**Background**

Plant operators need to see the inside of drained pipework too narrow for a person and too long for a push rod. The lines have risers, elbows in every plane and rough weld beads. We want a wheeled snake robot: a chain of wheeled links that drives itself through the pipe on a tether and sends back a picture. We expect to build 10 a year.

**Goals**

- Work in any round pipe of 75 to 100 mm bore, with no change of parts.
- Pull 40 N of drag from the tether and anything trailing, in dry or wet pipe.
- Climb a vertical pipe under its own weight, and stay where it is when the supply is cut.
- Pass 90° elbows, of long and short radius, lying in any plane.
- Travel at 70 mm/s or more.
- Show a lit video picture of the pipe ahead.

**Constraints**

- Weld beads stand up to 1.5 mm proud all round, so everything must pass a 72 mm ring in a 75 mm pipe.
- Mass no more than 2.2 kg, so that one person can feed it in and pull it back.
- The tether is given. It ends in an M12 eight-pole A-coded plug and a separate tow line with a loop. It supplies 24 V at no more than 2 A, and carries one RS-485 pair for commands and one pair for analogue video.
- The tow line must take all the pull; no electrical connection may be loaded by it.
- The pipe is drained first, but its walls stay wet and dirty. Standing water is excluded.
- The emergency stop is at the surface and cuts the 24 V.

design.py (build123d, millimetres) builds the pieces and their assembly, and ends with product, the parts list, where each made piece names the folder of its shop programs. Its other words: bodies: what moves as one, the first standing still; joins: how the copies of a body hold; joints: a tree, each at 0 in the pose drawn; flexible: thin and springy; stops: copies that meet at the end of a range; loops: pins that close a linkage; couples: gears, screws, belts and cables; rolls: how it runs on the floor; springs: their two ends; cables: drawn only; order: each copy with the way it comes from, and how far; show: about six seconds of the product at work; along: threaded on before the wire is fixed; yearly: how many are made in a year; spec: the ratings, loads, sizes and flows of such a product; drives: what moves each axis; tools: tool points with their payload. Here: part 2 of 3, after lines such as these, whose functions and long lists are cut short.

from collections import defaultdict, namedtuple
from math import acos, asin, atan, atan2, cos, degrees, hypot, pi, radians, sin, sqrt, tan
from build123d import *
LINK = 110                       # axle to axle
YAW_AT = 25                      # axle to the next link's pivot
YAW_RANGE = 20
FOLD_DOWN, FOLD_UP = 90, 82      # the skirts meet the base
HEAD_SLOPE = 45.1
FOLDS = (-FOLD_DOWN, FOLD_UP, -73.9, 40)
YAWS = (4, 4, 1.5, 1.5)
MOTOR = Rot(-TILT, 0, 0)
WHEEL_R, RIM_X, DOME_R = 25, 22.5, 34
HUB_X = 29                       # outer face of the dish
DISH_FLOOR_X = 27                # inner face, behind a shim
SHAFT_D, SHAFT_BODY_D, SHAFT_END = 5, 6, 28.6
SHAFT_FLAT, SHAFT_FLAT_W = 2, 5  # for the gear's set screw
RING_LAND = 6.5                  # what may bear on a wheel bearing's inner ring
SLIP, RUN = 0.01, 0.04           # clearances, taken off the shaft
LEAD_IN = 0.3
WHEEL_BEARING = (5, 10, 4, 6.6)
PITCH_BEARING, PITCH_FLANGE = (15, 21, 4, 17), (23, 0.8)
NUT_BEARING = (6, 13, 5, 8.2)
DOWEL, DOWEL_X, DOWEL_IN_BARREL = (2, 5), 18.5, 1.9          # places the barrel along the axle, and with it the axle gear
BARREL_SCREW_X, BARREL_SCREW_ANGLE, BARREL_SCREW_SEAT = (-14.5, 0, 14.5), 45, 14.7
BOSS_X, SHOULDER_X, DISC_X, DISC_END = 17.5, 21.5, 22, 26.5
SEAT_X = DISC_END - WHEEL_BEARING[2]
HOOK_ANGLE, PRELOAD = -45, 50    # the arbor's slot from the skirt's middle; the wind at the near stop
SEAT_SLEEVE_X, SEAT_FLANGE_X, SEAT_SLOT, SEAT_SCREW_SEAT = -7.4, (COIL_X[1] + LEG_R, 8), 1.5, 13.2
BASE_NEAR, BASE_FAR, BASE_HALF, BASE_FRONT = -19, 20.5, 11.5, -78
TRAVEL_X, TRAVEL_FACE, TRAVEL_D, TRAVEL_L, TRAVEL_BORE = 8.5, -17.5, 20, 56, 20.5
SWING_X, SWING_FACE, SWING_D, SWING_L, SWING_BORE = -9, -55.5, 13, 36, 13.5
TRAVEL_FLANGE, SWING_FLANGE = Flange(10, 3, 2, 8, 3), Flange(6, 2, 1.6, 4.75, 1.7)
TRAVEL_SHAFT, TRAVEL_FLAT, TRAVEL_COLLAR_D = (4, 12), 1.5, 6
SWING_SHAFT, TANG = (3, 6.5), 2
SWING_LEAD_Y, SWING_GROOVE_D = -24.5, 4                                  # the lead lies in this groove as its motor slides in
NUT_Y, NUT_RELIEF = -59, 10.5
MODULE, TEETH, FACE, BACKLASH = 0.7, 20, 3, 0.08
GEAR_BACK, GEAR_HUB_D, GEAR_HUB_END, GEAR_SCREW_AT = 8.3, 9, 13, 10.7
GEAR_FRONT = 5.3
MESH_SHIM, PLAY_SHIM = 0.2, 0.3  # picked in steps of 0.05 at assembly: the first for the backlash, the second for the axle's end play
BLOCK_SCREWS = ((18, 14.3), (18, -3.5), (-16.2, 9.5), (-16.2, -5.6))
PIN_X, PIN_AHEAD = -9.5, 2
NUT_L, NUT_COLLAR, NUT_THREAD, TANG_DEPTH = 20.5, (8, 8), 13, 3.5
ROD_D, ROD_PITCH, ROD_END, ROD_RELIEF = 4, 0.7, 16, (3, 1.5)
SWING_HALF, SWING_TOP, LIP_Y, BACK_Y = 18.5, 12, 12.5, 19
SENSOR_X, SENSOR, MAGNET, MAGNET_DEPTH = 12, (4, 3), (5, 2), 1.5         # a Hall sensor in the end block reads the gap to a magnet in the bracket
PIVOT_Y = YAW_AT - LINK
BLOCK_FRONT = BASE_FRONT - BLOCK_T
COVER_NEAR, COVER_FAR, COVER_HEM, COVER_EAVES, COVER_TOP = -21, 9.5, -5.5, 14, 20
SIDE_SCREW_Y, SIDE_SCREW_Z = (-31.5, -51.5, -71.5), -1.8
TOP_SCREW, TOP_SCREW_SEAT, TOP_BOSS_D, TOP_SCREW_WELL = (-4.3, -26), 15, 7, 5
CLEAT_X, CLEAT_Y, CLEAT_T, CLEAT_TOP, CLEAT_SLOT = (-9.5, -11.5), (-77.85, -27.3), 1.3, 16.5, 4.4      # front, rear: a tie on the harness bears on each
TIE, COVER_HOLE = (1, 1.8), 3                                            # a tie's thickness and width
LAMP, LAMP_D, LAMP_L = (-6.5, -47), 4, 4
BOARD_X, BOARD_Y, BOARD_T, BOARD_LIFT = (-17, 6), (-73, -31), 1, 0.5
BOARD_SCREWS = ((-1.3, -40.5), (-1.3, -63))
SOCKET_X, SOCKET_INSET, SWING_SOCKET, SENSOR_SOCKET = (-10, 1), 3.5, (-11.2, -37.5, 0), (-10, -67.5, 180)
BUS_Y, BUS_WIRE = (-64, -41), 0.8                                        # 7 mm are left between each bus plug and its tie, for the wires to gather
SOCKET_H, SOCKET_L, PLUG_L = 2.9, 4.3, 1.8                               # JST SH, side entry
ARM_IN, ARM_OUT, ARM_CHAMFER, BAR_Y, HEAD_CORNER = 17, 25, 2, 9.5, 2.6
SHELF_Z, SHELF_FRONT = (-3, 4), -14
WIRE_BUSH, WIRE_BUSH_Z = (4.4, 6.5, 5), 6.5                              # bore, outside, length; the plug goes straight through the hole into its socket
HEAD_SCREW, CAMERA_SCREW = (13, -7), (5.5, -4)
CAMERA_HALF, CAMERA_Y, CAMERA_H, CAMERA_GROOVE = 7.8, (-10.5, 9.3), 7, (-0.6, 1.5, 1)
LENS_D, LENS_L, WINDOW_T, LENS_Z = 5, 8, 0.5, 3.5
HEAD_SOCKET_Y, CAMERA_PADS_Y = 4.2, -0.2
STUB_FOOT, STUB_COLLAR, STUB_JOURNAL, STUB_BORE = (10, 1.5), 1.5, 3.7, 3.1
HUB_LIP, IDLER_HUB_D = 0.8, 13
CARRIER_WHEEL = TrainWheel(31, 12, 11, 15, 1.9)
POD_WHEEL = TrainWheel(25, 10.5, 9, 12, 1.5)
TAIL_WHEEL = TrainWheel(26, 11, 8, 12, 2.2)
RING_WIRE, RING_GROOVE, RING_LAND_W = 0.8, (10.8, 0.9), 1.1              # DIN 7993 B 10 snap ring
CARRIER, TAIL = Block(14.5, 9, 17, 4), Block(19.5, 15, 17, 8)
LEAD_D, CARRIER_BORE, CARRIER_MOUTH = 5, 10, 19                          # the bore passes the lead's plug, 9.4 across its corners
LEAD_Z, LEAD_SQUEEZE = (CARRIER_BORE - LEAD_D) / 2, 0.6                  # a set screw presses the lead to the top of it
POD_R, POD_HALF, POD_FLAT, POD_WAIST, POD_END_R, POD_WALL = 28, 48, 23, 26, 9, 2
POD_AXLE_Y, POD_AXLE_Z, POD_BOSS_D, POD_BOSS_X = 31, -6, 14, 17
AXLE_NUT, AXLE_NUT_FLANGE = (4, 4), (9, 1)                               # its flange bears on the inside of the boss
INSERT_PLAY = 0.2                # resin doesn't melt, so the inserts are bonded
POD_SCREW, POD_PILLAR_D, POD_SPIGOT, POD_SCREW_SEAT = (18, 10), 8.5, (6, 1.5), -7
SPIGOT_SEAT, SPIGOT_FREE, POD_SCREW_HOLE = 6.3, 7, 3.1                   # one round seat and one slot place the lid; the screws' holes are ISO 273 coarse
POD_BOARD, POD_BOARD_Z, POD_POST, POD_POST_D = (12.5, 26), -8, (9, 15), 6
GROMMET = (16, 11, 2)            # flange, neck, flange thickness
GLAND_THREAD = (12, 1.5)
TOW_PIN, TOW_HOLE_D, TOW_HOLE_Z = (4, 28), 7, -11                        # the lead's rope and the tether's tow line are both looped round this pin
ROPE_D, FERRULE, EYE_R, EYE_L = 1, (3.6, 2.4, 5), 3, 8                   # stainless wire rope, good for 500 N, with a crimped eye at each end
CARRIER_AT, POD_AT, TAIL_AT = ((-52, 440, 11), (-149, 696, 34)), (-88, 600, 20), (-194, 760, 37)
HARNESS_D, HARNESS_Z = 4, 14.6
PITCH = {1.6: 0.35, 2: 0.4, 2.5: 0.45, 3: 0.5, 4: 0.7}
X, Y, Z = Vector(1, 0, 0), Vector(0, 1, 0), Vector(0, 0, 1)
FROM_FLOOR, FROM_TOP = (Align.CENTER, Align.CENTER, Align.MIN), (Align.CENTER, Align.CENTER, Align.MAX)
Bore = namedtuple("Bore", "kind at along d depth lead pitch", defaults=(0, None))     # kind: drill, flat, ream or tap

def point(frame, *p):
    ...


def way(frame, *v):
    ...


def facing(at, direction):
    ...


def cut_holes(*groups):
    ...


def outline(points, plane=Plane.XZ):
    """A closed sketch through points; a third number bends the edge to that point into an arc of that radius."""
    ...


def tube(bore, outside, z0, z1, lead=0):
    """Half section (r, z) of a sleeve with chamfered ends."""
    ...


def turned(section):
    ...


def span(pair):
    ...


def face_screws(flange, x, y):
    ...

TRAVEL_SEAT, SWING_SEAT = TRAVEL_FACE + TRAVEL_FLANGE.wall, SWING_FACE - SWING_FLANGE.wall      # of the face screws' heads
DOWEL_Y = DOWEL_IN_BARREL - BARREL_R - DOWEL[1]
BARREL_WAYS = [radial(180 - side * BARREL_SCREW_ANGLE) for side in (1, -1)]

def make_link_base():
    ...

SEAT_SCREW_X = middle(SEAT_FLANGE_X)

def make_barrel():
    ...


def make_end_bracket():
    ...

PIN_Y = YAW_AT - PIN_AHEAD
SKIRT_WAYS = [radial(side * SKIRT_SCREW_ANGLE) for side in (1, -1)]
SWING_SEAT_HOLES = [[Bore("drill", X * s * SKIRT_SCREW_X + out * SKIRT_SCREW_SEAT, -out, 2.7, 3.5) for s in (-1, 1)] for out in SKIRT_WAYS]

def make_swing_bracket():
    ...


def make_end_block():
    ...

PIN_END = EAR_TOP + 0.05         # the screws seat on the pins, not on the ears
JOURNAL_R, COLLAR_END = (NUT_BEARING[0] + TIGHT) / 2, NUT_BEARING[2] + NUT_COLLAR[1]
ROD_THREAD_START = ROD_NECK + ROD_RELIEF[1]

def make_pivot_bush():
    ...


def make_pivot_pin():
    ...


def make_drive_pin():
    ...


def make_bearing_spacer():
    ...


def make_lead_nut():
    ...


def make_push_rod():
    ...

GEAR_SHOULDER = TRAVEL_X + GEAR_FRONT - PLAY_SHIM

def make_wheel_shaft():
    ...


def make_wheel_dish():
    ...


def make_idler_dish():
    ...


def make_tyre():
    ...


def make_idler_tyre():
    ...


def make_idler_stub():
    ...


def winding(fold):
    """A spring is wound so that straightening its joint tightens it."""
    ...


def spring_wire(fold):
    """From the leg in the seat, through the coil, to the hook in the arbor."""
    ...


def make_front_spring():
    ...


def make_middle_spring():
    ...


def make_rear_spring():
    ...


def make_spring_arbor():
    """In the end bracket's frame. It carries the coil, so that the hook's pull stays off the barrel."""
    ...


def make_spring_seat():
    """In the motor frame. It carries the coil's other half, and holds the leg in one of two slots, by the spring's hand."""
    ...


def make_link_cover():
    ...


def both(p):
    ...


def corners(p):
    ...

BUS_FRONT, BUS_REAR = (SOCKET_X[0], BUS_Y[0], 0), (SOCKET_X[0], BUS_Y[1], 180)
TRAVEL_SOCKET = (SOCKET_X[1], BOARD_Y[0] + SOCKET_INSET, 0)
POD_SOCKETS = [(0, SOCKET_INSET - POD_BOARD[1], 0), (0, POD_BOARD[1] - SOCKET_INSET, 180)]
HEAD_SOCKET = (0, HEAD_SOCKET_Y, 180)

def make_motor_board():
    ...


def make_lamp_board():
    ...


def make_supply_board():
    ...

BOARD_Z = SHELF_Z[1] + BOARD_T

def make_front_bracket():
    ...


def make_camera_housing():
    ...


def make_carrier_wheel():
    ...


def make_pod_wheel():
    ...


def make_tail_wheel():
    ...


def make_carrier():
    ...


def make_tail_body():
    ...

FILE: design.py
def pod_body(wall):
    r, half = POD_R - wall, POD_HALF - wall
    with BuildPart() as body:
        with BuildSketch():
            with BuildLine():
                for s in (1, -1):
                    Bezier((r, s * POD_WAIST), (r, s * (half - 6)), (r - 5, s * half), (POD_END_R, s * half))
                    Line((POD_END_R, s * half), (0, s * half))
                Line((r, -POD_WAIST), (r, POD_WAIST)), Line((0, -half), (0, half))
            make_face()
        revolve(axis=Axis.Y)
        Box(2 * (POD_FLAT - wall), 3 * POD_HALF, 3 * POD_R, mode=Mode.INTERSECT)
    return body.part.rotate(Axis.Y, 180)


def pod_shell(side, bosses, holes):
    """The half shell above (1) or below (-1) the pod's axis."""
    outside, room = pod_body(0), pod_body(POD_WALL)
    with BuildPart() as shell:
        add(outside)
        add(room.cut(*bosses), mode=Mode.SUBTRACT)
        split(bisect_by=Plane.XY, keep=Keep.TOP if side > 0 else Keep.BOTTOM)
        if side > 0:
            with Locations(*corners(POD_SCREW)):                                # spigots locate the lid
                Cylinder(POD_SPIGOT[0] / 2, POD_SPIGOT[1], align=FROM_TOP)
        cut_holes(holes, [Bore("flat", Y * s * (POD_HALF + 1), Y * -s, GROMMET[1], 2 * POD_WALL) for s in (1, -1)])
    return shell.part


def post(at, direction, d, length):
    return facing(at, direction) * Solid.make_cylinder(d / 2, length)


POD_AXLES = [(side, y) for y in (-POD_AXLE_Y, POD_AXLE_Y) for side in (-1, 1)]


def make_pod_tub():
    bosses = [post((s * POD_BOSS_X, y, POD_AXLE_Z), X * s, POD_BOSS_D, POD_R) for s, y in POD_AXLES]
    bosses += [post((*p, 1), -Z, POD_PILLAR_D + 1, POD_R) for p in corners(POD_SCREW)] + [post((*p, POD_BOARD_Z), -Z, POD_POST_D, POD_R) for p in corners(POD_POST)]
    holes = [Bore("flat", (s * POD_FLAT, y, POD_AXLE_Z), X * -s, d, depth) for s, y in POD_AXLES for d, depth in ((STUB_FOOT[0] + INSERT_PLAY, STUB_FOOT[1]), (AXLE_NUT[0] + INSERT_PLAY, 10))]
    for p in corners(POD_SCREW):
        holes += [Bore("flat", (*p, 0), -Z, POD_SCREW_HOLE, POD_R), Bore("flat", (*p, POD_SCREW_SEAT), -Z, 5.2, POD_R)]
    shell = pod_shell(-1, bosses, holes + [Bore("flat", (*p, POD_BOARD_Z), -Z, 3 + INSERT_PLAY, 5.5) for p in corners(POD_POST)])
    seat, *free, slot = corners(POD_SCREW)
    with BuildPart() as tub:
        add(shell)
        with BuildSketch():                                                     # for the lid's spigots: a seat, a slot that points at it, and two free holes
            with Locations(seat):
                Circle(SPIGOT_SEAT / 2)
            with Locations(slot):
                SlotOverall(SPIGOT_FREE, SPIGOT_SEAT, rotation=degrees(atan2(slot[1] - seat[1], slot[0] - seat[0])))
            with Locations(*free):
                Circle(SPIGOT_FREE / 2)
        extrude(amount=-POD_SPIGOT[1], mode=Mode.SUBTRACT)
    return tub.part


def make_pod_lid():
    return pod_shell(1, [post((*p, -1), Z, POD_PILLAR_D + 1, POD_R) for p in corners(POD_SCREW)], [Bore("flat", (*p, -POD_SPIGOT[1]), Z, 3.5 + INSERT_PLAY, 6) for p in corners(POD_SCREW)])


# ================================================================ bought parts
def socket_key(af, top, depth):
    with BuildSketch(Plane.XY.offset(top - depth)) as key:
        RegularPolygon(af / 2, 6, major_radius=False)
    return extrude(key.sketch, depth, mode=Mode.SUBTRACT)


def shank(d, length):
    return [(0, -length), (0.38 * d, -length), (d / 2, 0.12 * d - length), (d / 2, 0)]


def cap_screw(d, length):                                                       # ISO 4762
    head, key = {1.6: (3, 1.5), 2: (3.8, 1.5), 2.5: (4.5, 2), 3: (5.5, 2.5)}[d]
    with BuildPart() as screw:
        revolve(outline([*shank(d, length), (head / 2, 0), (head / 2, 0.9 * d), (head / 2 - 0.08 * d, d), (0, d)]), Axis.Z)
        socket_key(key, d, 0.55 * d)
    return screw.part


def button_screw(d, length):                                                    # ISO 7380
    head, high, key = {2.5: (4.7, 1.4, 1.5), 3: (5.7, 1.65, 2)}[d]
    with BuildPart() as screw:
        revolve(outline([*shank(d, length), (head / 2, 0), (head / 2, 0.15 * high), (0.2 * head, high, -0.6 * head), (0, high)]), Axis.Z)
        socket_key(key, high, 0.6 * high)
    return screw.part


def set_screw(d, length):                                                       # ISO 4026
    with BuildPart() as screw:
        revolve(outline([*shank(d, length), (0, 0)]), Axis.Z)
        socket_key(d / 2, 0, 1.2)
    return screw.part


def inner_ring(size):
    return turned(tube(size[0], size[3], 0, size[2]))


def outer_ring(size, flange=None):
    """With its shields, which lie below the rings' faces."""
    _, outside, width, ring = size
    r, rim, shield = outside / 2, (outside + ring) / 4 + 0.3, ring / 2 + 0.03
    back = [(r, width - flange[1]), (flange[0] / 2, width - flange[1]), (flange[0] / 2, width)] if flange else [(r, width)]
    return turned([(shield, 0.3), (rim, 0.3), (rim, 0), (r, 0), *back, (rim, width), (rim, width - 0.3), (shield, width - 0.3)])


FACE_THREAD = 4                  # depth of the tapped holes in a gearhead's face


def gearmotor(d, length, flange, shaft):
    """Gearhead, motor and encoder behind z = 0, the pilot ahead of it."""
    r, gearhead, pilot, bore = d / 2, 0.55 * length, (flange.pilot_d - SLIP) / 2, shaft[0] / 2 + 0.02
    with BuildPart() as motor:
        revolve(outline([(0, -length), (r - 0.5, -length), (r - 0.5, 4 - length), (r, 4 - length), (r, -gearhead - 0.6), (r - 0.3, -gearhead - 0.3), (r, -gearhead), (r, 0), (pilot, 0),
                         (pilot, flange.pilot_l - LEAD_IN), (pilot - LEAD_IN, flange.pilot_l), (bore, flange.pilot_l), (bore, -5), (0, -5)]), Axis.Z)
        cut_holes([Bore("flat", Y * s * flange.screw_r, -Z, flange.screw, FACE_THREAD) for s in (1, -1)])
    return motor.part


def travel_shaft():
    (d, length), collar = TRAVEL_SHAFT, -TRAVEL_FACE - GEAR_HUB_END - MESH_SHIM
    with BuildPart() as shaft:
        revolve(outline(tube(0, d, -4.95, length, LEAD_IN)), Axis.Z)
        revolve(outline(tube(0, TRAVEL_COLLAR_D, TRAVEL_FLANGE.pilot_l + 0.1, collar)), Axis.Z)
        with Locations((TRAVEL_FLAT, 0, collar + 0.5)):
            Box(d, d, length, align=(Align.MIN, Align.CENTER, Align.MIN), mode=Mode.SUBTRACT)
    return shaft.part


def swing_shaft():
    d, length = SWING_SHAFT
    with BuildPart() as shaft:
        revolve(outline(tube(0, d, -4.95, length, 0.2)), Axis.Z)
        with Locations(*[(0, s * (TANG - RUN + d) / 2, SWING_FLANGE.pilot_l + 0.3) for s in (1, -1)]):
            Box(2 * d, d, length, align=FROM_FLOOR, mode=Mode.SUBTRACT)
    return shaft.part


def mitre_gear(bore, end, phase):
    """The cones' apex is the origin; the set screw lies along +x."""
    pitch_r, cone = MODULE * TEETH / 2, radians(45)
    distance = pitch_r / sin(cone)
    tip, root, base = cone + atan(MODULE / distance), cone - atan(1.25 * MODULE / distance), asin(sin(cone) * cos(radians(20)))
    involute = lambda g: acos(cos(g) / cos(base)) / sin(base) - acos(tan(base) / tan(g)) if g > base else 0
    half = lambda g: pi / TEETH / 2 - BACKLASH / pitch_r / 4 + involute(cone) - involute(g)
    flank = [root, base + 0.01, cone, (cone + tip) / 2, tip + 0.004]
    teeth = [(tan(g), 2 * pi * (k + phase) / TEETH + s * half(g)) for k in range(TEETH) for s in (-1, 1) for g in flank[::-s]]
    on_cone = lambda g, scale: (scale * distance / cos(g - cone) * sin(g), scale * distance / cos(g - cone) * cos(g))
    toe = 1 - FACE / distance
    land = [(RING_LAND / 2, GEAR_HUB_END), (RING_LAND / 2, end)] if end > GEAR_HUB_END else []
    with BuildPart() as gear:
        for z in (GEAR_FRONT - 1, GEAR_BACK):
            with BuildSketch(Plane.XY.offset(z)):
                Polygon(*[(z * t * cos(a), z * t * sin(a)) for t, a in teeth], align=None)
        loft(ruled=True)
        toe_rim = 2 * toe * pitch_r - GEAR_FRONT
        revolve(outline([(0, GEAR_FRONT), (toe_rim, GEAR_FRONT), on_cone(tip, toe), on_cone(tip, 1), (2 * pitch_r - GEAR_BACK, GEAR_BACK), (0, GEAR_BACK)]), Axis.Z, mode=Mode.INTERSECT)
        revolve(outline([(0, GEAR_BACK), (GEAR_HUB_D / 2, GEAR_BACK), (GEAR_HUB_D / 2, GEAR_HUB_END), *land, (0, end)]), Axis.Z)
        cut_holes([Bore("flat", Z * GEAR_FRONT, Z, bore, end), Bore("flat", Z * GEAR_SCREW_AT, X, 2.5, GEAR_HUB_D)])
    return gear.part


def plugged_socket(ways):
    """JST SH side-entry socket with its plug in; the mouth faces -y."""
    with BuildPart() as socket:
        with Locations((0, -0.45, 0)):
            Box(ways + 2, SOCKET_L, SOCKET_H, align=FROM_FLOOR)
        with Locations((0, -0.45 - (SOCKET_L + PLUG_L) / 2, 0.5)):
            Box(ways + 1, PLUG_L, SOCKET_H - 0.8, align=FROM_FLOOR)
    return socket.part


def snap_ring():
    with BuildPart() as ring:
        with BuildSketch(Plane.XZ):
            with Locations(((RING_GROOVE[0] - RING_WIRE) / 2, 0)):
                Circle(RING_WIRE / 2)
        revolve(axis=Axis.Z, revolution_arc=315)
    return ring.part


def axle_nut():
    (barrel, length), (flange, thick) = AXLE_NUT, AXLE_NUT_FLANGE
    return turned([(1.5, -length), (barrel / 2, -length), (barrel / 2, 0), (flange / 2, 0), (flange / 2, thick), (1.5, thick)])


def ferrule():
    with BuildPart() as sleeve:
        with BuildSketch(Plane.XZ):
            SlotOverall(*FERRULE[:2])
            SlotOverall(2.2 * ROPE_D, 1.1 * ROPE_D, mode=Mode.SUBTRACT)
        extrude(amount=FERRULE[2] / 2, both=True)
    return sleeve.part


def grommet():
    flange, neck, lip = GROMMET[0] / 2, GROMMET[1] / 2, GROMMET[2]
    return turned([(LEAD_D / 2, -POD_WALL - lip), (flange, -POD_WALL - lip), (flange, -POD_WALL), (neck, -POD_WALL), (neck, 0), (flange, 0), (flange - lip, lip, -lip), (LEAD_D / 2, lip)])


def threaded_fitting(section, flats, high):
    with BuildPart() as fitting:
        revolve(outline(section), Axis.Z)
        with BuildSketch():
            RegularPolygon(flats / 2, 6, major_radius=False)
            Circle(GLAND_THREAD[0] / 2 - 1, mode=Mode.SUBTRACT)
        extrude(amount=high)
    return fitting.part


def gland():
    return threaded_fitting([(3.25, -8), (6, -8), (6, 5.5), (8.4, 5.5), (8.4, 16), (6, 22, -9), (3.25, 22)], 15, 3.5)


def tether_socket():                                                            # M12 A-coded, IEC 61076-2-101
    return threaded_fitting([(0, -8), (6, -8), (6, 14), (4.2, 14), (4.2, 5), (0, 5)], 15, 3.5)


# ================================================================ where everything goes
# The set screws and every screw in a motor, shaft, pin, stub, seat or bracket go in with medium threadlocker.
PLACES, BODIES = defaultdict(list), defaultdict(list)
JOINS, JOINTS, COUPLES, LOOPS, STOPS, SPRINGS, DRIVES, ROLLING = [], [], [], [], [], [], [], []
SIDES = (-1, 1)


def copy(piece, body, place):
    PLACES[piece].append(place)
    BODIES[body].append(f"{piece}-{len(PLACES[piece])}")
    return BODIES[body][-1]


def put(names, frame=None, direction=Z, travel=20):
    step = {"put": [names] if isinstance(names, str) else names}
    return {**step, "from": way(frame, *direction), "travel": travel} if frame else step


def group(name, steps, *approach):
    return [{"group": name, "steps": steps}, put("@" + name, *approach)]


def screwed(piece, body, frame, seats, out, travel=16):
    """Screws whose heads lie toward out, and the step that runs them in."""
    return put([copy(piece, body, frame * facing(at, out)) for at in seats], frame, out, travel)


def joint(name, kind, on, moves, frame, at, axis, **more):
    JOINTS.append({"name": name, "type": kind, "on": on, "moves": moves, "at": point(frame, *at), "axis": way(frame, *axis), **more})


def outward(side):
    """Turns a round piece's z along an axle, toward that side."""
    return Rot(0, 90 * side, 0)


def bearing(piece, inner_body, outer_body, place):
    return [copy(piece + " inner", inner_body, place), copy(piece + " outer", outer_body, place)]


def idler(name, body, seat, hub, wheel, ringed=False):
    """A free wheel on a stub; seat lies on the face that carries the stub, with z outward, and hub is the wheel's own steps."""
    stub = copy("Idler stub", body, seat)
    rings = bearing("Wheel bearing", body, name, seat * Pos(0, 0, STUB_COLLAR))
    JOINS.append([rings[1], hub[0]["put"][0], "press" if ringed else "glue"])      # the glue is retaining compound
    joint(name, "hinge", body, name, seat, (0, 0, STUB_COLLAR + WHEEL_BEARING[2] / 2), (0, 0, 1 if way(seat, 0, 0, 1).X > 0 else -1))
    ROLLING.append([name, wheel])
    face = STUB_COLLAR + WHEEL_BEARING[2]
    hub = [*hub, put(rings, seat)]
    if ringed:
        hub.append(put(copy("Snap ring", name, seat * Pos(0, 0, face + RING_WIRE / 2)), seat))
        JOINS.append([hub[-1]["put"][0], wheel, "snap"])
    return [put(stub, seat), *group(name, hub, seat),
            put(copy("Washer M3", body, seat * Pos(0, 0, face)), seat), screwed("Button screw M3x14", body, seat, [Z * (face + 0.5)], Z, 20)]


def dome_wheel(dish_piece, tyre_piece, body, place):
    dish, tyre = copy(dish_piece, body, place), copy(tyre_piece, body, place)
    JOINS.append([tyre, dish, "glue"])
    return [put(dish), put(tyre, place)], tyre


def swing_bracket(body, frame):
    bracket = copy("Swing bracket", body, frame)
    steps = [put(bracket, frame, Y), *[screwed("Button screw M2.5x5", body, frame, [b.at for b in holes], out, 8) for holes, out in zip(SWING_SEAT_HOLES, SKIRT_WAYS)]]
    if body != BRACKETS[-1]:
        magnet = copy("Yaw magnet", body, frame * facing((SENSOR_X, BACK_Y - MAGNET_DEPTH, 0), Y))
        JOINS.append([magnet, bracket, "glue"])
        steps.append(put(magnet, frame, Y))
    return steps


def socket(piece, body, frame, laminate, spot):
    name = copy(piece, body, frame * Pos(spot[0], spot[1], BOARD_T) * Rot(0, 0, spot[2]))
    JOINS.append([name, laminate, "solder"])
    return name


BRACKET_FRAMES, LINK_FRAMES = [Pos(0, 0, WHEEL_R) * Rot(HEAD_SLOPE, 0, 0)], []
for yaw, fold in zip(YAWS, FOLDS):
    LINK_FRAMES.append(BRACKET_FRAMES[-1] * Pos(0, YAW_AT, 0) * Rot(0, 0, yaw) * Pos(0, LINK - YAW_AT, 0))
    BRACKET_FRAMES.append(LINK_FRAMES[-1] * Rot(fold, 0, 0))
BRACKETS = ["head", "bracket 2", "bracket 3", "bracket 4", "hitch"]
LINKS = ["link 1", "link 2", "link 3", "link 4"]
BODIES[BRACKETS[-1]] = []        # the hitch keeps its place between tractor and train


def head():
    frame, body = BRACKET_FRAMES[0], BRACKETS[0]
    shelf, top = frame * Pos(0, 0, SHELF_Z[1]), frame * Pos(0, 0, BOARD_Z)
    bracket, bush = copy("Front bracket", body, frame), copy("Wire bush", body, frame * facing((0, BAR_Y, WIRE_BUSH_Z), Y))
    JOINS.append([bush, bracket, "glue"])
    steps = [put(bracket)]
    laminate = copy("Lamp board", body, shelf)
    steps += group("lamp board", [put(laminate), put(socket("Head socket", body, shelf, laminate, HEAD_SOCKET), frame)], frame)
    steps += [screwed("Cap screw M2.5x5", body, top, both(HEAD_SCREW), Z), put(bush, frame, Y)]      # the slit bush goes round the wires once their plug is in
    housing = copy("Camera housing", body, top)
    window = copy("Window", body, top * facing((0, CAMERA_Y[0], LENS_Z), Y))
    camera = copy("Camera", body, top * facing((0, CAMERA_Y[0] + WINDOW_T, LENS_Z), Y))
    JOINS.extend([[window, housing, "glue"], [camera, housing, "glue"]])
    steps += group("camera", [put(housing), put(camera, frame, -Y), put(window, frame, -Y)], frame)
    steps.append(screwed("Cap screw M2x12", body, frame, [(*p, SHELF_Z[0]) for p in both(CAMERA_SCREW)], -Z))
    steps += swing_bracket(body, frame)
    for side, name in zip(SIDES, ("near idler", "far idler")):
        steps += idler(name, body, frame * outward(side) * Pos(0, 0, ARM_OUT), *dome_wheel("Idler dish", "Idler tyre", name, frame * outward(side)))
    return steps


def swing_drive(n, frame):
    """Motor, lead nut, end block and push rod of link n."""
    link, nut_body, rod_body = LINKS[n - 1], f"nut {n}", f"rod {n}"
    forward = lambda y: frame * Pos(SWING_X, y, 0) * Rot(90, 0, 0)
    motor = [copy("Swing motor", link, forward(SWING_FACE)), copy("Swing motor shaft", nut_body, forward(SWING_FACE))]
    nut, spacer = copy("Lead nut", nut_body, forward(NUT_Y)), copy("Bearing spacer", link, forward(NUT_Y - NUT_BEARING[2]))
    rear, front = (bearing("Nut bearing", nut_body, link, forward(NUT_Y - z)) for z in (0, COLLAR_END))
    block, bush = copy("End block", link, frame), copy("Pivot bush", link, frame * Pos(0, PIVOT_Y, 0))
    sensor = copy("Yaw sensor", link, frame * facing((SENSOR_X, BLOCK_FRONT, 0), Y))
    JOINS.extend([[bush, block, "press"], [sensor, block, "glue"], [rear[0], nut, "press"], [front[0], nut, "press"]])
    pin = point(frame.inverse() * BRACKET_FRAMES[n - 1], PIN_X, PIN_Y, 0)
    rod = copy("Push rod", rod_body, frame * Pos(SWING_X, pin.Y, 0) * Rot(-90, 0, 0))
    joint(f"lead nut {n}", "hinge", link, nut_body, frame, (SWING_X, NUT_Y - NUT_L / 2, 0), Y)
    joint(f"push rod {n}", "slide", link, rod_body, frame, (SWING_X, pin.Y, 0), Y)
    COUPLES.append({"follows": f"lead nut {n}", "drive": f"push rod {n}", "ratio": -360 / ROD_PITCH, "between": [nut, rod]})
    LOOPS.append({"type": "slot", "between": [rod_body, BRACKETS[n - 1]], "at": point(frame, *pin), "axis": way(frame, *Z), "along": way(frame, *X)})
    DRIVES.append({"joint": f"yaw {n}", "by": motor, "rated": 1.0, "peak": 1.4, "speed": 11})
    return [put(motor, frame, Y, 60), screwed("Cap screw M1.6x4", link, frame, face_screws(SWING_FLANGE, SWING_X, SWING_SEAT), -Y, 30),
            *group(f"lead nut {n}", [put(nut), put(rear, frame, Y), put(spacer, frame, -Y), put(front, frame, -Y)], frame, -Y, 30),
            *group(f"end block {n}", [put(block), put(bush, frame, -Z), put(sensor, frame, Y)], frame, -Y),
            screwed("Cap screw M2x6", link, frame, [(x, BLOCK_FRONT, z) for x, z in BLOCK_SCREWS], -Y), put(rod, frame, -Y)]


def cover_and_board(n, frame):
    link, lifted = LINKS[n - 1], frame * Pos(0, 0, BASE_HALF + BOARD_LIFT)
    washers = [copy("Board washer", link, frame * Pos(*p, BASE_HALF)) for p in BOARD_SCREWS]
    laminate = copy("Motor board", link, lifted)
    sockets = [socket(piece, link, lifted, laminate, spot) for piece, spot in (("Bus socket", BUS_FRONT), ("Bus socket", BUS_REAR), ("Motor socket", TRAVEL_SOCKET))]
    ties = [copy("Harness tie", link, frame * facing((x, y - s * (CLEAT_T / 2 + 0.1), HARNESS_Z), Y * -s)) for x, y, s in zip(CLEAT_X, CLEAT_Y, SIDES)]
    below = [socket(piece, link, lifted * Pos(x, y, BOARD_T) * Rot(180, 0, 0), laminate, (0, 0, turn))
             for piece, (x, y, turn) in (("Motor socket", SWING_SOCKET), ("Sensor socket", SENSOR_SOCKET))]
    cover, lamp = copy("Link cover", link, frame), copy("Light pipe", link, frame * Pos(*LAMP, COVER_TOP - LAMP_L))
    JOINS.append([lamp, cover, "glue"])
    return [put(washers, frame), *group(f"motor board {n}", [put(laminate), put(sockets, frame), put(below, frame, -Z)], frame),
            screwed("Cap screw M2x5", link, lifted, [(*p, BOARD_T) for p in BOARD_SCREWS], Z), {**put(ties), "in_place": "tied"},
            *group(f"cover {n}", [put(cover), put(lamp, frame)], frame, Z, 30),
            screwed("Cap screw M2.5x8", link, frame, [(*TOP_SCREW, TOP_SCREW_SEAT)], Z),
            screwed("Button screw M2.5x5", link, frame, [(COVER_NEAR, y, SIDE_SCREW_Z) for y in SIDE_SCREW_Y], -X)]


def end_bracket(n, side):
    """An end bracket of link n's axle, and the steps that give it its two bearings."""
    place = BRACKET_FRAMES[n] * outward(side)
    bracket = copy("End bracket", BRACKETS[n], place)
    outer = bearing("Pitch bearing", BRACKETS[n], LINKS[n - 1], place * Pos(0, 0, BOSS_X))
    inner = bearing("Wheel bearing", f"axle {n + 1}", BRACKETS[n], place * Pos(0, 0, SEAT_X))
    JOINS.append([inner[1], bracket, "press"])
    return bracket, [put(bracket), put(outer, place, -Z), put(inner, place)]


def spring_pack(n):
    """Arbor, spring and seat are stacked on the near end bracket in the open, with the spring slack; then the seat's screw."""
    link, tilt, fold = LINKS[n - 1], LINK_FRAMES[n - 1] * MOTOR, FOLDS[n - 1]
    arbor = copy("Spring arbor", BRACKETS[n], BRACKET_FRAMES[n] * outward(-1) * Rot(0, 0, -winding(fold) * HOOK_ANGLE))
    spring, path = copy(("Front spring", "Middle spring", "Rear spring")[n - 1], link, tilt), spring_wire(fold)
    SPRINGS.append({"copy": spring, "from": [link, point(tilt, *(path[0] @ 0))], "to": [BRACKETS[n], point(tilt, *(path[-1] @ 1))]})
    return ([put(name, tilt, X, 30) for name in (arbor, spring, copy("Spring seat", link, tilt))],
            [screwed("Button screw M2.5x6", link, tilt, [(SEAT_SCREW_X, SEAT_SCREW_SEAT, 0)], Y)])


def link_module(n):
    """Link n with its axle and with the swing bracket of the link behind it."""
    frame, link, bracket_body = LINK_FRAMES[n - 1], LINKS[n - 1], BRACKETS[n]
    tilt, axle, pinion, fold = frame * MOTOR, f"axle {n + 1}", f"pinion {n}", FOLDS[n - 1]
    base = copy("Link base", link, frame)
    nose = tilt * Pos(TRAVEL_X, TRAVEL_FACE, 0) * Rot(-90, 0, 0)
    motor = [copy("Travel motor", link, nose), copy("Travel motor shaft", pinion, nose)]
    steps = [put(base), put(motor, tilt, -Y, 80), screwed("Cap screw M2x6", link, tilt, face_screws(TRAVEL_FLANGE, TRAVEL_X, TRAVEL_SEAT), Y), *swing_drive(n, frame)]

    apex = tilt * Pos(TRAVEL_X, 0, 0) * Rot(90, 0, 0)
    drive_gear = copy("Drive gear", pinion, apex)
    steps += [put(copy("Mesh shim", pinion, apex * Pos(0, 0, GEAR_HUB_END)), tilt, Y), put(drive_gear, tilt, Y),
              screwed("Set screw M2.5", pinion, tilt, [(TRAVEL_X + TRAVEL_FLAT + 2.5, -GEAR_SCREW_AT, 0)], X),
              put(copy("Barrel dowel", link, tilt * facing((DOWEL_X, DOWEL_Y, 0), Y)), tilt, Y)]

    # The axle is built off the base, where its brackets turn freely. The near one is then wound by PRELOAD, and its toe slides onto the base.
    (_, near_steps), (far, far_steps) = (end_bracket(n, side) for side in SIDES)
    pack, seat_screw = spring_pack(n) if n < len(LINKS) else ([], [])
    shaft, axle_gear = copy("Wheel shaft", axle, tilt * outward(1)), copy("Axle gear", axle, tilt * Pos(TRAVEL_X, 0, 0) * outward(1) * Rot(0, 0, 90))
    geared = [put(shaft), put(copy("Play shim", axle, tilt * outward(1) * Pos(0, 0, GEAR_SHOULDER)), tilt, X), put(axle_gear, tilt, X),
              screwed("Set screw M2.5", axle, tilt, [(TRAVEL_X + GEAR_SCREW_AT, SHAFT_FLAT + 2.5, 0)], Y)]
    steps += group(f"barrel {n}", [put(copy("Barrel", link, tilt)), *group(f"near bracket {n}", near_steps + pack, tilt, -X, 40), *seat_screw,
                                   *group(axle, geared, tilt, X, 55), *group(f"far bracket {n}", far_steps, tilt, X)], tilt, Y, 25)
    steps += [screwed("Cap screw M2x4", link, tilt, [X * x + out * BARREL_SCREW_SEAT for x in BARREL_SCREW_X], out, 10) for out in BARREL_WAYS]
    steps += swing_bracket(bracket_body, BRACKET_FRAMES[n]) + cover_and_board(n, tilt)
    for side in SIDES:
        place = tilt * outward(side)
        hub, tyre = dome_wheel("Wheel dish", "Tyre", axle, place)
        steps += [put(copy("Wheel shim", axle, place * Pos(0, 0, DISC_END)), place), *group(f"wheel {n} {side}", hub, place), put(copy("Wheel washer", axle, place * Pos(0, 0, HUB_X)), place),
                  screwed("Button screw M2.5x6", axle, place, [Z * (HUB_X + 0.8)], Z)]
    if n % 2 == 0:
        ROLLING.append([f"wheels {n + 1}", tyre])

    joint(f"wheels {n + 1}", "hinge", link, axle, frame, (0, 0, 0), X)
    joint(f"travel motor {n}", "hinge", link, pinion, tilt, (TRAVEL_X, TRAVEL_FACE, 0), Y)
    COUPLES.append({"follows": f"travel motor {n}", "drive": f"wheels {n + 1}", "ratio": 1, "between": [drive_gear, axle_gear]})
    DRIVES.append({"joint": f"wheels {n + 1}", "by": motor, "rated": 0.5, "peak": 0.8, "speed": 190})
    travel = [-FOLD_DOWN - fold, FOLD_UP - fold]
    name = f"pitch {n}" if n < len(LINKS) else "hitch"
    # no motor turns a pitch joint: the pipe's wall opens it against its spring
    joint(name, "hinge", bracket_body, link, frame, (0, 0, 0), -X, range=travel, lifted=True, slack=n == len(LINKS),
          after={f"pitch {n - 1}": -FOLDS[n - 2]} if n == 2 else {})
    STOPS.extend({"joint": name, "at": at, "between": [far, base]} for at in travel)
    joint(f"yaw {n}", "hinge", link, BRACKETS[n - 1], frame, (0, PIVOT_Y, 0), -Z, range=[-YAW_RANGE - YAWS[n - 1], YAW_RANGE - YAWS[n - 1]])
    return steps


def pivot(n, driven=True):
    """Pins and their screws in the ears of swing bracket n."""
    frame, body, steps = BRACKET_FRAMES[n], BRACKETS[n], []
    pins = [("Pivot pin", (0, YAW_AT), "Cap screw M3x4", "Button screw M3x4"), ("Drive pin", (PIN_X, PIN_Y), "Button screw M2.5x4", "Button screw M2.5x4")]
    for pin, at, upper, lower in pins[:1 + driven]:
        steps += [put(copy(pin, body, frame * Pos(*at)), frame), screwed(upper, body, frame, [(*at, PIN_END)], Z, 8), screwed(lower, body, frame, [(*at, -PIN_END)], -Z, 8)]
    return steps


def standing(at, height):
    return Pos(at[0], at[1], height) * Rot(0, 0, at[2])


CARRIER_FRAMES = [standing(at, CARRIER_WHEEL.r) for at in CARRIER_AT]
POD_FRAME, TAIL_FRAME = standing(POD_AT, POD_WHEEL.r - POD_AXLE_Z), standing(TAIL_AT, TAIL_WHEEL.r)


def train_wheels(body, piece, frame, half, label=""):
    steps = []
    for side, word in zip(SIDES, ("near", "far")):
        name, seat = f"{body} {label}{word} wheel", frame * outward(side) * Pos(0, 0, half)
        wheel = copy(piece, name, seat * Pos(0, 0, STUB_COLLAR - HUB_LIP))
        steps += idler(name, body, seat, [put(wheel)], wheel, ringed=True)
    return steps


def carrier(n):
    body, frame = f"carrier {n}", CARRIER_FRAMES[n - 1]
    return [put(copy("Carrier", body, frame)), screwed("Set screw M3", body, frame, [Z * (LEAD_Z - LEAD_D / 2 + LEAD_SQUEEZE - 12)], -Z), *train_wheels(body, "Carrier wheel", frame, CARRIER.half_x)]

def pod():
    body, frame, deck = "pod", POD_FRAME, POD_FRAME * Pos(0, 0, POD_BOARD_Z)
    tub, lid, laminate = copy("Pod tub", body, frame), copy("Pod lid", body, frame), copy("Supply board", body, deck)

    def inserts(piece, host, spots, out):
        step = screwed(piece, body, frame, spots, out)
        JOINS.extend([name, host, "glue"] for name in step["put"])
        return step

    steps = [put(tub), inserts("Insert M2", tub, [(*p, POD_BOARD_Z) for p in corners(POD_POST)], Z)]
    steps += [inserts("Axle nut", tub, [(s * POD_BOSS_X, y, POD_AXLE_Z) for y in (-POD_AXLE_Y, POD_AXLE_Y)], X * -s) for s in SIDES]      # their glue only keeps them from turning
    steps += group("supply board", [put(laminate), put([socket("Bus socket", body, deck, laminate, spot) for spot in POD_SOCKETS], frame)], frame)
    steps += [screwed("Cap screw M2x5", body, deck, [(*p, BOARD_T) for p in corners(POD_POST)], Z),
              put([copy("Grommet", body, frame * facing(Y * s * POD_HALF, Y * s)) for s in SIDES], frame),
              {**put([copy("Lead tie", body, frame * facing(Y * s * (POD_HALF - POD_WALL - GROMMET[2]), Y * -s)) for s in SIDES]), "in_place": "tied"}]
    steps += group("pod lid", [put(lid), inserts("Insert M2.5", lid, [(*p, -POD_SPIGOT[1]) for p in corners(POD_SCREW)], -Z)], frame, Z, 30)
    steps.append(screwed("Cap screw M2.5x10", body, frame, [(*p, POD_SCREW_SEAT) for p in corners(POD_SCREW)], -Z, 30))
    for y, label in ((-POD_AXLE_Y, "front "), (POD_AXLE_Y, "rear ")):
        steps += train_wheels(body, "Pod wheel", frame * Pos(0, y, POD_AXLE_Z), POD_FLAT, label)
    return steps


def rope_eye(body, place):
    return {**put(copy("Ferrule", body, place)), "in_place": "threaded"}


def tail():
    body, frame = "tail", TAIL_FRAME
    block, pin = copy("Tail body", body, frame), copy("Tow pin", body, frame * Pos(0, 0, -TAIL.half_z))
    JOINS.append([pin, block, "press"])
    # The soldered lead turns with the socket in the slack gland; only then is the pin driven through the rope's eye, and the gland's cap tightened.
    return [put(block), screwed("Gland", body, frame, [Y * -TAIL.half_y], -Y), rope_eye(body, frame * Pos(0, -EYE_L, 0)),
            screwed("Tether socket", body, frame, [Y * TAIL.half_y], Y), put(pin, frame, -Z, 35), *train_wheels(body, "Tail wheel", frame, TAIL.half_x)]


ORDER = head()
for n in range(1, len(LINKS) + 1):
    ORDER += [*group(LINKS[n - 1], link_module(n), BRACKET_FRAMES[n - 1], Y, 40), *pivot(n - 1)]
ORDER += [*pivot(len(LINKS), driven=False), rope_eye(BRACKETS[-1], BRACKET_FRAMES[-1] * Pos(0, YAW_AT + EYE_L, 0))]
TRAIN = [("carrier 1", carrier(1), CARRIER_FRAMES[0]), ("pod", pod(), POD_FRAME), ("carrier 2", carrier(2), CARRIER_FRAMES[1]), ("tail", tail(), TAIL_FRAME)]
for ahead, (body, steps, frame) in zip([BRACKETS[-1]] + [t[0] for t in TRAIN], TRAIN):
    ORDER += group(body, steps, frame, Y, 30)
    joint(f"{body} on the lead", "ball", ahead, body, frame, (0, 0, 0), Y, slack=True)

# ================================================================ wiring
# Supply: 24 V, 2 A from the control box at the surface, whose stop button cuts it; tether socket -> rear lead -> supply board in the pod
#   (2 A fuse, suppressor that clamps at 39 V; all parts on the rail bear 45 V or more) -> front lead -> motor board 4 -> harnesses -> boards 3, 2, 1. Two pins carry each pole, 2 A.
# Logic: 3.3 V, 25 mA, made on each board. Camera: 5 V, 60 mA, made on the lamp board. Lamps: 24 V, 20 mA.
# Travel motor (0.25 A peak) and its encoder: H-bridge U2 and socket J3 of its link's board, by the flat lead through the base's front window.
# Swing motor (0.1 A peak) and its encoder: H-bridge U3 and socket J4 under the board, by the flat lead in the base's well.
# Yaw sensor (3.3 V, 5 mA): socket J5 under the board, by the lead through the front window. It gives the joint's angle at once after a stop.
# Commands run on an RS-485 pair, pins 5 and 6 of each bus socket; the camera's video pair passes through every board on pins 7 and 8.
# The pair meets an SM712 TVS array before each transceiver: one on each motor board, one at each socket of the supply board.
# The transceivers are fail-safe: an idle, terminated pair reads high, and their drivers stay off until the controller has started.
# There are no brakes: in a riser the springs keep the tyres' grip and the 246:1 gearheads hold the wheels; the lead screws lock themselves.
# Each lead is made and tested with its plugs on: they pass the carriers, grommets and bush are slit, and the gland goes on from the soldered end.
CABLES = []
MOUTH_Y = 0.45 + SOCKET_L / 2 + PLUG_L
PLUG_Z = BASE_HALF + BOARD_LIFT + BOARD_T + SOCKET_H / 2
UNDER_Z = PLUG_Z - SOCKET_H - BOARD_T
FRONT_PLUG, REAR_PLUG = Vector(BUS_FRONT[0], BUS_FRONT[1] - MOUTH_Y, PLUG_Z), Vector(BUS_REAR[0], BUS_REAR[1] + MOUTH_Y, PLUG_Z)


def cable(d, finish, *runs):
    """Each run is a body, a frame on it, and the points with their directions in that frame."""
    CABLES.append({"d": d, "finish": finish, "through": [[body, point(frame, *at), way(frame, *Vector(to).normalized())] for body, frame, *spots in runs for at, to in spots]})


def leaving(n):
    """From the rear plug, through tie and cleat."""
    return LINKS[n], LINK_FRAMES[n] * MOTOR, *[((CLEAT_X[1], y, HARNESS_Z), Y) for y in (REAR_PLUG.Y, CLEAT_Y[1] + CLEAT_T / 2)]


def entering(n):
    return LINKS[n], LINK_FRAMES[n] * MOTOR, *[((CLEAT_X[0], y, HARNESS_Z), Y) for y in (CLEAT_Y[0] - CLEAT_T / 2, FRONT_PLUG.Y)]


for n, (link, frame) in enumerate(zip(LINKS, LINK_FRAMES)):
    cable(0.7, "grey plastic", (link, frame * MOTOR, ((3, TRAVEL_FACE - TRAVEL_L, 7), -Y), ((2, -76.4, 10.8), (-0.3, 0, 1)), (FRONT_PLUG + X * span(SOCKET_X), Y)))
    cable(0.7, "grey plastic", (link, frame, ((SWING_X, SWING_LEAD_Y, SWING_D / 2), (0, -1, 1))),
          (link, frame * MOTOR, ((SWING_SOCKET[0], SWING_SOCKET[1] + MOUTH_Y, UNDER_Z), -Y)))
    cable(0.7, "grey plastic", (link, frame, ((SENSOR_X, BASE_FRONT, 0), Y)),
          (link, frame * MOTOR, ((9, -75, -1), (-0.7, 0, 1)), ((2, -74.6, 7.4), (-1, 0, 0.8)), ((-6, -75.4, 10), -X), ((SENSOR_SOCKET[0], SENSOR_SOCKET[1] - MOUTH_Y, UNDER_Z), Y)))
    for plug, x, y, out in list(zip((FRONT_PLUG, REAR_PLUG), CLEAT_X, CLEAT_Y, SIDES))[n == 0:]:      # the outermost two of the eight wires that gather into the harness
        for s in SIDES:
            cable(BUS_WIRE, "black plastic", (link, frame * MOTOR, (plug + X * s * 3.5, Y * out), ((x + s * 1.4, y - out * (CLEAT_T / 2 + TIE[1]), HARNESS_Z), Y * out)))
for n, over_barrel, over_bracket in ((0, (-8, -1, 21), (1, 0, 20.5)), (2, (-12, 1, 21), (-1, 5, 24))):      # about 100 mm long; 95 is taut at full fold and yaw
    cable(HARNESS_D, "black rubber", leaving(n), (LINKS[n], LINK_FRAMES[n], (over_barrel, (0.3, 1, 0))),
          (BRACKETS[n + 1], BRACKET_FRAMES[n + 1], (over_bracket, (0, 1, 0.1))), entering(n + 1))
cable(HARNESS_D, "black rubber", leaving(1),                                    # the middle joint's slack lies in a loop
      (LINKS[1], LINK_FRAMES[1] * Rot(HEAD_SLOPE, 0, 0), ((-20, 6, 26), (-1, 0.5, 0.4)), ((-32, 4, 34), (-0.6, -0.9, 1)), ((-39, -3, 49), (0.1, -0.1, 1)),
       ((-25, -6, 60), (1, -0.2, -0.2)), ((-15, -6, 45), (0.1, 0.3, -1))), entering(2))
# Video return, video, ground and 24 V run from pins 8, 7, 3 and 2 of the first bus plug, through half a twist, to pins 4 to 1 of the head's plug
for k, (colour, bus_pin) in enumerate((("green", 8), ("#e0c030", 7), ("#e06a10", 3), ("#b02018", 2))):
    dx = k - 1.5
    cable(BUS_WIRE, colour + " plastic", (LINKS[0], LINK_FRAMES[0] * MOTOR, (FRONT_PLUG + X * (bus_pin - 4.5), -Y), ((CLEAT_X[0], CLEAT_Y[0], HARNESS_Z - dx), -Y)),
          ("head", BRACKET_FRAMES[0], ((dx, 19, 16), (0.1, -0.8, -1)), ((dx, 16.4, 10.5), (0, -0.2, -1)), ((dx, BAR_Y + WIRE_BUSH[2] - 0.8, WIRE_BUSH_Z + 0.5), (0, -1, -0.35)),
           ((dx, HEAD_SOCKET_Y + MOUTH_Y, WIRE_BUSH_Z), -Y)))
cable(0.6, "black plastic", ("head", BRACKET_FRAMES[0], ((0, CAMERA_Y[0] + WINDOW_T + LENS_L, BOARD_Z + LENS_Z), Y), ((0, CAMERA_PADS_Y, BOARD_Z), -Z)))


def through_carrier(n):
    return f"carrier {n}", CARRIER_FRAMES[n - 1], *[((0, y, LEAD_Z), Y) for y in (-CARRIER.half_y, 0, CARRIER.half_y)]


POD_PLUG = Vector(0, POD_SOCKETS[1][1] + MOUTH_Y, POD_BOARD_Z + BOARD_T + LEAD_D / 2)
LEAD_END = "hitch", BRACKET_FRAMES[4], ((0, 50, 2), Y)                          # the front lead's jacket ends here; its wires run on in a wrap
cable(HARNESS_D, "black rubber", leaving(3),                                    # its slack lies in a loop: about 115 mm long; 103 is taut at the hitch's far stop
      ("hitch", BRACKET_FRAMES[4], ((-10, 10, 26), (0.2, 1, 0.5)), ((1, 21, 37), (1, 0.3, 0.4)), ((21, 27, 29), (0.5, 0.2, -1)), ((11, 34, 4), (-1, 0.4, -0.4))), LEAD_END)
THROUGH_POD = [(Y * y, Y) for y in (-POD_HALF - 2, 4 - POD_HALF, POD_HALF - 4, POD_HALF + 2)]
JACKET_END = Y * (4 - TAIL.half_y)
INTO_TAIL = "tail", TAIL_FRAME, (Y * -(TAIL.half_y + 22), Y), (JACKET_END, Y)
cable(LEAD_D, "black rubber", LEAD_END, through_carrier(1), ("pod", POD_FRAME, *THROUGH_POD[:2], (POD_PLUG.rotate(Axis.Z, 180), Y)))
cable(LEAD_D, "black rubber", ("pod", POD_FRAME, (POD_PLUG, Y), *THROUGH_POD[2:]), through_carrier(2), INTO_TAIL)
for s in SIDES:                  # supply and signals pass the tow pin on either side
    cable(1.2, "black plastic", ("tail", TAIL_FRAME, (JACKET_END + Vector(s * 1.2, 0, 1.9), Y), ((s * 3.3, 0, 2.4), Y), ((s * 2, TAIL.half_y - 8, 1.5), Y)))


def eye(pin_y, out):
    """The rope from its cut end, through a ferrule, round a pin and back; the ferrule lies toward out."""
    lay, near, far = 0.55 * ROPE_D, pin_y + out * (EYE_L - FERRULE[2] / 2), pin_y + out * (EYE_L + FERRULE[2] / 2)
    return [((-lay, far, 0), Y * -out), ((-lay, near, 0), Y * -out), ((-EYE_R, pin_y, 0), Y * -out), ((0, pin_y - out * EYE_R, 0), X),
            ((EYE_R, pin_y, 0), Y * out), ((lay, near, 0), Y * out), ((lay, far, 0), Y * out)]


# One rope runs inside both leads and through the pod, from the hitch's pin to the tow pin, so that no plug, gland or jacket takes the pull
cable(ROPE_D, "stainless steel", ("hitch", BRACKET_FRAMES[4], *eye(YAW_AT, 1)), LEAD_END, through_carrier(1), ("pod", POD_FRAME, *THROUGH_POD), through_carrier(2),
      INTO_TAIL[:3], ("tail", TAIL_FRAME, *[(at, -to) for at, to in reversed(eye(0, -1))]))

if __name__ == "__main__":
    def at(piece, shape):
        return [place * shape for place in PLACES[piece]]

    assembly = Compound(children=[
        *at("Link base", make_link_base()),  # Link base
        *at("Barrel", make_barrel()),  # Barrel
        *at("End bracket", make_end_bracket()),  # End bracket
        *at("Swing bracket", make_swing_bracket()),  # Swing bracket
        *at("End block", make_end_block()),  # End block
        *at("Pivot bush", make_pivot_bush()),  # Pivot bush
        *at("Pivot pin", make_pivot_pin()),  # Pivot pin
        *at("Drive pin", make_drive_pin()),  # Drive pin
        *at("Bearing spacer", make_bearing_spacer()),  # Bearing spacer
        *at("Lead nut", make_lead_nut()),  # Lead nut
        *at("Push rod", make_push_rod()),  # Push rod
        *at("Wheel shaft", make_wheel_shaft()),  # Wheel shaft
        *at("Wheel dish", make_wheel_dish()),  # Wheel dish
        *at("Idler dish", make_idler_dish()),  # Idler dish
        *at("Tyre", make_tyre()),  # Tyre
        *at("Idler tyre", make_idler_tyre()),  # Idler tyre
        *at("Idler stub", make_idler_stub()),  # Idler stub
        *at("Front spring", make_front_spring()),  # Front spring
        *at("Middle spring", make_middle_spring()),  # Middle spring
        *at("Rear spring", make_rear_spring()),  # Rear spring
        *at("Spring arbor", make_spring_arbor()),  # Spring arbor
        *at("Spring seat", make_spring_seat()),  # Spring seat
        *at("Link cover", make_link_cover()),  # Link cover
        *at("Motor board", make_motor_board()),  # Motor board
        *at("Lamp board", make_lamp_board()),  # Lamp board
        *at("Supply board", make_supply_board()),  # Supply board
        *at("Front bracket", make_front_bracket()),  # Front bracket
        *at("Camera housing", make_camera_housing()),  # Camera housing
        *at("Carrier", make_carrier()),  # Carrier
        *at("Carrier wheel", make_carrier_wheel()),  # Carrier wheel
        *at("Pod tub", make_pod_tub()),  # Pod tub
        *at("Pod lid", make_pod_lid()),  # Pod lid
        *at("Pod wheel", make_pod_wheel()),  # Pod wheel
        *at("Tail body", make_tail_body()),  # Tail body
        *at("Tail wheel", make_tail_wheel()),  # Tail wheel
        *at("Travel motor", gearmotor(TRAVEL_D, TRAVEL_L, TRAVEL_FLANGE, TRAVEL_SHAFT)),  # Travel motor
        *at("Travel motor shaft", travel_shaft()),  # Travel motor shaft
        *at("Swing motor", gearmotor(SWING_D, SWING_L, SWING_FLANGE, SWING_SHAFT)),  # Swing motor
        *at("Swing motor shaft", swing_shaft()),  # Swing motor shaft
        *at("Drive gear", mitre_gear(TRAVEL_SHAFT[0], GEAR_HUB_END, 0)),  # Drive gear
        *at("Axle gear", mitre_gear(SHAFT_D, SEAT_X - TRAVEL_X, 0.5)),  # Axle gear
        *at("Pitch bearing inner", inner_ring(PITCH_BEARING)),  # Pitch bearing inner
        *at("Pitch bearing outer", outer_ring(PITCH_BEARING, PITCH_FLANGE)),  # Pitch bearing outer
        *at("Wheel bearing inner", inner_ring(WHEEL_BEARING)),  # Wheel bearing inner
        *at("Wheel bearing outer", outer_ring(WHEEL_BEARING)),  # Wheel bearing outer
        *at("Nut bearing inner", inner_ring(NUT_BEARING)),  # Nut bearing inner
        *at("Nut bearing outer", outer_ring(NUT_BEARING)),  # Nut bearing outer
        *at("Camera", turned(tube(0, LENS_D, 0, LENS_L, LEAD_IN))),  # Camera
        *at("Window", turned(tube(0, LENS_D, 0, WINDOW_T))),  # Window
        *at("Light pipe", turned(tube(0, LAMP_D, 0, LAMP_L, 0.2))),  # Light pipe
        *at("Bus socket", plugged_socket(8)),  # Bus socket
        *at("Motor socket", plugged_socket(6)),  # Motor socket
        *at("Sensor socket", plugged_socket(3)),  # Sensor socket
        *at("Yaw sensor", turned(tube(0, SENSOR[0], 0, SENSOR[1], 0.2))),  # Yaw sensor
        *at("Yaw magnet", turned(tube(0, MAGNET[0], 0, MAGNET[1], 0.2))),  # Yaw magnet
        *at("Harness tie", turned(tube(HARNESS_D, HARNESS_D + 2 * TIE[0], 0, TIE[1]))),  # Harness tie
        *at("Lead tie", turned(tube(LEAD_D, LEAD_D + 2 * TIE[0], 0, TIE[1]))),  # Lead tie
        *at("Snap ring", snap_ring()),  # Snap ring
        *at("Head socket", plugged_socket(4)),  # Head socket
        *at("Grommet", grommet()),  # Grommet
        *at("Wire bush", turned(tube(WIRE_BUSH[0], WIRE_BUSH[1] - RUN, 0, WIRE_BUSH[2], 0.2))),  # Wire bush
        *at("Gland", gland()),  # Gland
        *at("Tether socket", tether_socket()),  # Tether socket
        *at("Ferrule", ferrule()),  # Ferrule
        *at("Cap screw M1.6x4", cap_screw(1.6, 4)),  # Cap screw M1.6x4
        *at("Cap screw M2x4", cap_screw(2, 4)),  # Cap screw M2x4
        *at("Cap screw M2x5", cap_screw(2, 5)),  # Cap screw M2x5
        *at("Cap screw M2x6", cap_screw(2, 6)),  # Cap screw M2x6
        *at("Cap screw M2x12", cap_screw(2, 12)),  # Cap screw M2x12
        *at("Cap screw M2.5x5", cap_screw(2.5, 5)),  # Cap screw M2.5x5
        *at("Cap screw M2.5x8", cap_screw(2.5, 8)),  # Cap screw M2.5x8
        *at("Cap screw M2.5x10", cap_screw(2.5, 10)),  # Cap screw M2.5x10
        *at("Cap screw M3x4", cap_screw(3, 4)),  # Cap screw M3x4
        *at("Button screw M2.5x5", button_screw(2.5, 5)),  # Button screw M2.5x5
        *at("Button screw M2.5x6", button_screw(2.5, 6)),  # Button screw M2.5x6
        *at("Button screw M2.5x4", button_screw(2.5, 4)),  # Button screw M2.5x4
        *at("Button screw M3x4", button_screw(3, 4)),  # Button screw M3x4
        *at("Button screw M3x14", button_screw(3, 14)),  # Button screw M3x14
        *at("Set screw M2.5", set_screw(2.5, 2.5)),  # Set screw M2.5
        *at("Set screw M3", set_screw(3, 12)),  # Set screw M3
        *at("Barrel dowel", turned(tube(0, DOWEL[0], 0, DOWEL[1], 0.2))),  # Barrel dowel
        *at("Tow pin", turned(tube(2.4, TOW_PIN[0] + 0.08, 0, TOW_PIN[1], 0.4))),  # Tow pin
        *at("Mesh shim", turned(tube(TRAVEL_SHAFT[0], 7, 0, MESH_SHIM))),  # Mesh shim
        *at("Play shim", turned(tube(SHAFT_D, 7, 0, PLAY_SHIM))),  # Play shim
        *at("Wheel washer", turned(tube(2.7, 8, 0, 0.8))),  # Wheel washer
        *at("Wheel shim", turned(tube(SHAFT_D, 7, 0, DISH_FLOOR_X - DISC_END))),  # Wheel shim
        *at("Washer M3", turned(tube(3.2, 7, 0, 0.5))),  # Washer M3
        *at("Board washer", turned(tube(2.2, 5, 0, BOARD_LIFT))),  # Board washer
        *at("Insert M2", turned(tube(2, 3, -3, 0))),  # Insert M2
        *at("Insert M2.5", turned(tube(2.5, 3.5, -4, 0))),  # Insert M2.5
        *at("Axle nut", axle_nut()),  # Axle nut
    ])

BLACK, WHITE, BLUE, TAN = "black anodised", "white plastic", "#1670d0 plastic", "#b3a487 rubber"
ALUMINIUM, STRONG_ALUMINIUM, STAINLESS, BRONZE, ACETAL = "aluminium 6061-T6", "aluminium 7075-T6", "stainless steel 303", "phosphor bronze", "acetal (POM)"
STRONG_STAINLESS = "stainless steel 420"
RUBBER = "rubber NBR"


def made(name, material, finish=None, **more):
    return {name: {"folder": name.lower().replace(" ", "_"), "material": material, "finish": finish or material, **more}}


def thread(male, d, pitch, start, end):
    return {"threads": [{"male": male, "d": d, "pitch": pitch, "from": start, "to": end}]}


def ball_bearing(piece, name, grams):
    return {f"{piece} {ring}": {"bought": name, "material": "bearing steel 100Cr6", "grams": grams * share} for ring, share in (("inner", 0.35), ("outer", 0.65))}


def face_threads(flange):
    return {"threads": [thread(False, flange.screw, PITCH[flange.screw], [0, y, 0], [0, y, -FACE_THREAD])["threads"][0] for y in (flange.screw_r, -flange.screw_r)]}


TRAVEL_UNIT = "geared DC motor 20 mm, 24 V 5 W, 246:1, with encoder, face mounted"
SWING_UNIT = "geared DC motor 13 mm, 24 V 1.5 W, 67:1, with encoder, face mounted"

PIPE_FOLD, TRAVEL, HELIX = 42, 150, 11
STRETCHED = {f"pitch {n}": -winding(fold) * PIPE_FOLD - fold for n, fold in enumerate(FOLDS[:3], 1)}
STRETCHED["hitch"] = HEAD_SLOPE + sum(FOLDS[:3]) + PIPE_FOLD / 2


def travelled(distance):
    return {"roll": distance, "wheels 2": -degrees(distance / WHEEL_R), "wheels 4": -degrees(distance / WHEEL_R)}


def swung(angle):
    return {f"yaw {n}": angle * (-1) ** n - yaw for n, yaw in enumerate(YAWS, 1)}


product = {
    "name": "Wheeled snake robot for pipe inspection",
    "yearly": 10,
    "pieces": {
        **made("Link base", ALUMINIUM, BLACK), **made("Barrel", ALUMINIUM, BLACK), **made("End block", STRONG_ALUMINIUM, BLACK),
        **made("End bracket", STRONG_ALUMINIUM, BLACK), **made("Swing bracket", STRONG_ALUMINIUM, BLACK),
        **made("Pivot bush", BRONZE), **made("Pivot pin", STRONG_STAINLESS), **made("Drive pin", STRONG_STAINLESS), **made("Bearing spacer", ALUMINIUM),
        **made("Lead nut", BRONZE, **thread(False, ROD_D, ROD_PITCH, [0, 0, NUT_L], [0, 0, NUT_L - NUT_THREAD])),
        **made("Push rod", STRONG_STAINLESS, **thread(True, ROD_D, ROD_PITCH, [0, 0, ROD_THREAD_START], [0, 0, ROD_END])),
        **made("Wheel shaft", STAINLESS), **made("Wheel dish", ALUMINIUM), **made("Idler dish", ALUMINIUM), **made("Idler stub", STAINLESS),
        **made("Tyre", RUBBER, TAN), **made("Idler tyre", RUBBER, TAN),
        **made("Front spring", "spring steel"), **made("Middle spring", "spring steel"), **made("Rear spring", "spring steel"),
        **made("Spring arbor", STRONG_ALUMINIUM, BLACK), **made("Spring seat", STRONG_ALUMINIUM, BLACK),
        **made("Link cover", "resin", WHITE),
        **made("Motor board", "FR4", "green plastic"), **made("Supply board", "FR4", "green plastic"),
        **made("Front bracket", ALUMINIUM, BLACK), **made("Camera housing", ALUMINIUM, "dark grey anodised"), **made("Lamp board", "FR4", "black plastic"),
        **made("Carrier", ACETAL, BLUE), **made("Carrier wheel", ACETAL, WHITE),
        **made("Pod tub", "resin", WHITE), **made("Pod lid", "resin", WHITE), **made("Pod wheel", ACETAL, WHITE),
        **made("Tail body", ACETAL, "black plastic"), **made("Tail wheel", ACETAL, "black plastic"),
        "Travel motor": {"bought": TRAVEL_UNIT, "material": "stainless steel 304", "grams": 72, **face_threads(TRAVEL_FLANGE)},
        "Travel motor shaft": {"bought": TRAVEL_UNIT, "material": "stainless steel 420", "grams": 1.6},
        "Swing motor": {"bought": SWING_UNIT, "material": "stainless steel 304", "grams": 25, **face_threads(SWING_FLANGE)},
        "Swing motor shaft": {"bought": SWING_UNIT, "material": "stainless steel 420", "grams": 0.6},
        # the gears come bored, tapped and cut to length to order
        **{name: {"bought": f"mitre gear, hardened, module 0.7, 20 teeth, bore {bore}, tapped M2.5", "material": "steel C45", "grams": 4,
                  **thread(False, 2.5, 0.45, [bore / 2, 0, GEAR_SCREW_AT], [GEAR_HUB_D / 2, 0, GEAR_SCREW_AT])} for name, bore in (("Drive gear", TRAVEL_SHAFT[0]), ("Axle gear", SHAFT_D))},
        **ball_bearing("Pitch bearing", "flanged ball bearing F6702ZZ 15x21x4", 3.8), **ball_bearing("Wheel bearing", "ball bearing MR105ZZ 5x10x4", 1.3),
        "Nut bearing inner": {"bought": "BEARING 686"}, "Nut bearing outer": {"bought": "BEARING 686"},
        "Camera": {"bought": "video camera module 5 mm, 5 V 0.3 W", "material": "stainless steel 304", "finish": "black plastic", "grams": 1},
        "Window": {"bought": "glass window 5 x 0.5", "material": "glass", "finish": "clear", "grams": 0.03},
        "Light pipe": {"bought": "light pipe 4 x 4, amber", "material": "PC", "finish": "#b8906c plastic", "grams": 0.1},
        "Bus socket": {"bought": "JST SH 8-way socket SM08B-SRSS-TB with keyed plug, 1 A a pin", "material": "PA6", "finish": WHITE, "grams": 0.25},
        "Motor socket": {"bought": "JST SH 6-way socket SM06B-SRSS-TB with keyed plug, 1 A a pin", "material": "PA6", "finish": WHITE, "grams": 0.2},
        "Head socket": {"bought": "JST SH 4-way socket SM04B-SRSS-TB with keyed plug, 1 A a pin", "material": "PA6", "finish": WHITE, "grams": 0.15},
        "Sensor socket": {"bought": "JST SH 3-way socket SM03B-SRSS-TB with keyed plug, 1 A a pin", "material": "PA6", "finish": WHITE, "grams": 0.12},
        "Yaw sensor": {"bought": "linear Hall sensor, potted 4 x 3, 3.3 V, with lead", "material": "PA6", "finish": "black plastic", "grams": 0.2},
        "Yaw magnet": {"bought": "MAGNET 5x2"},
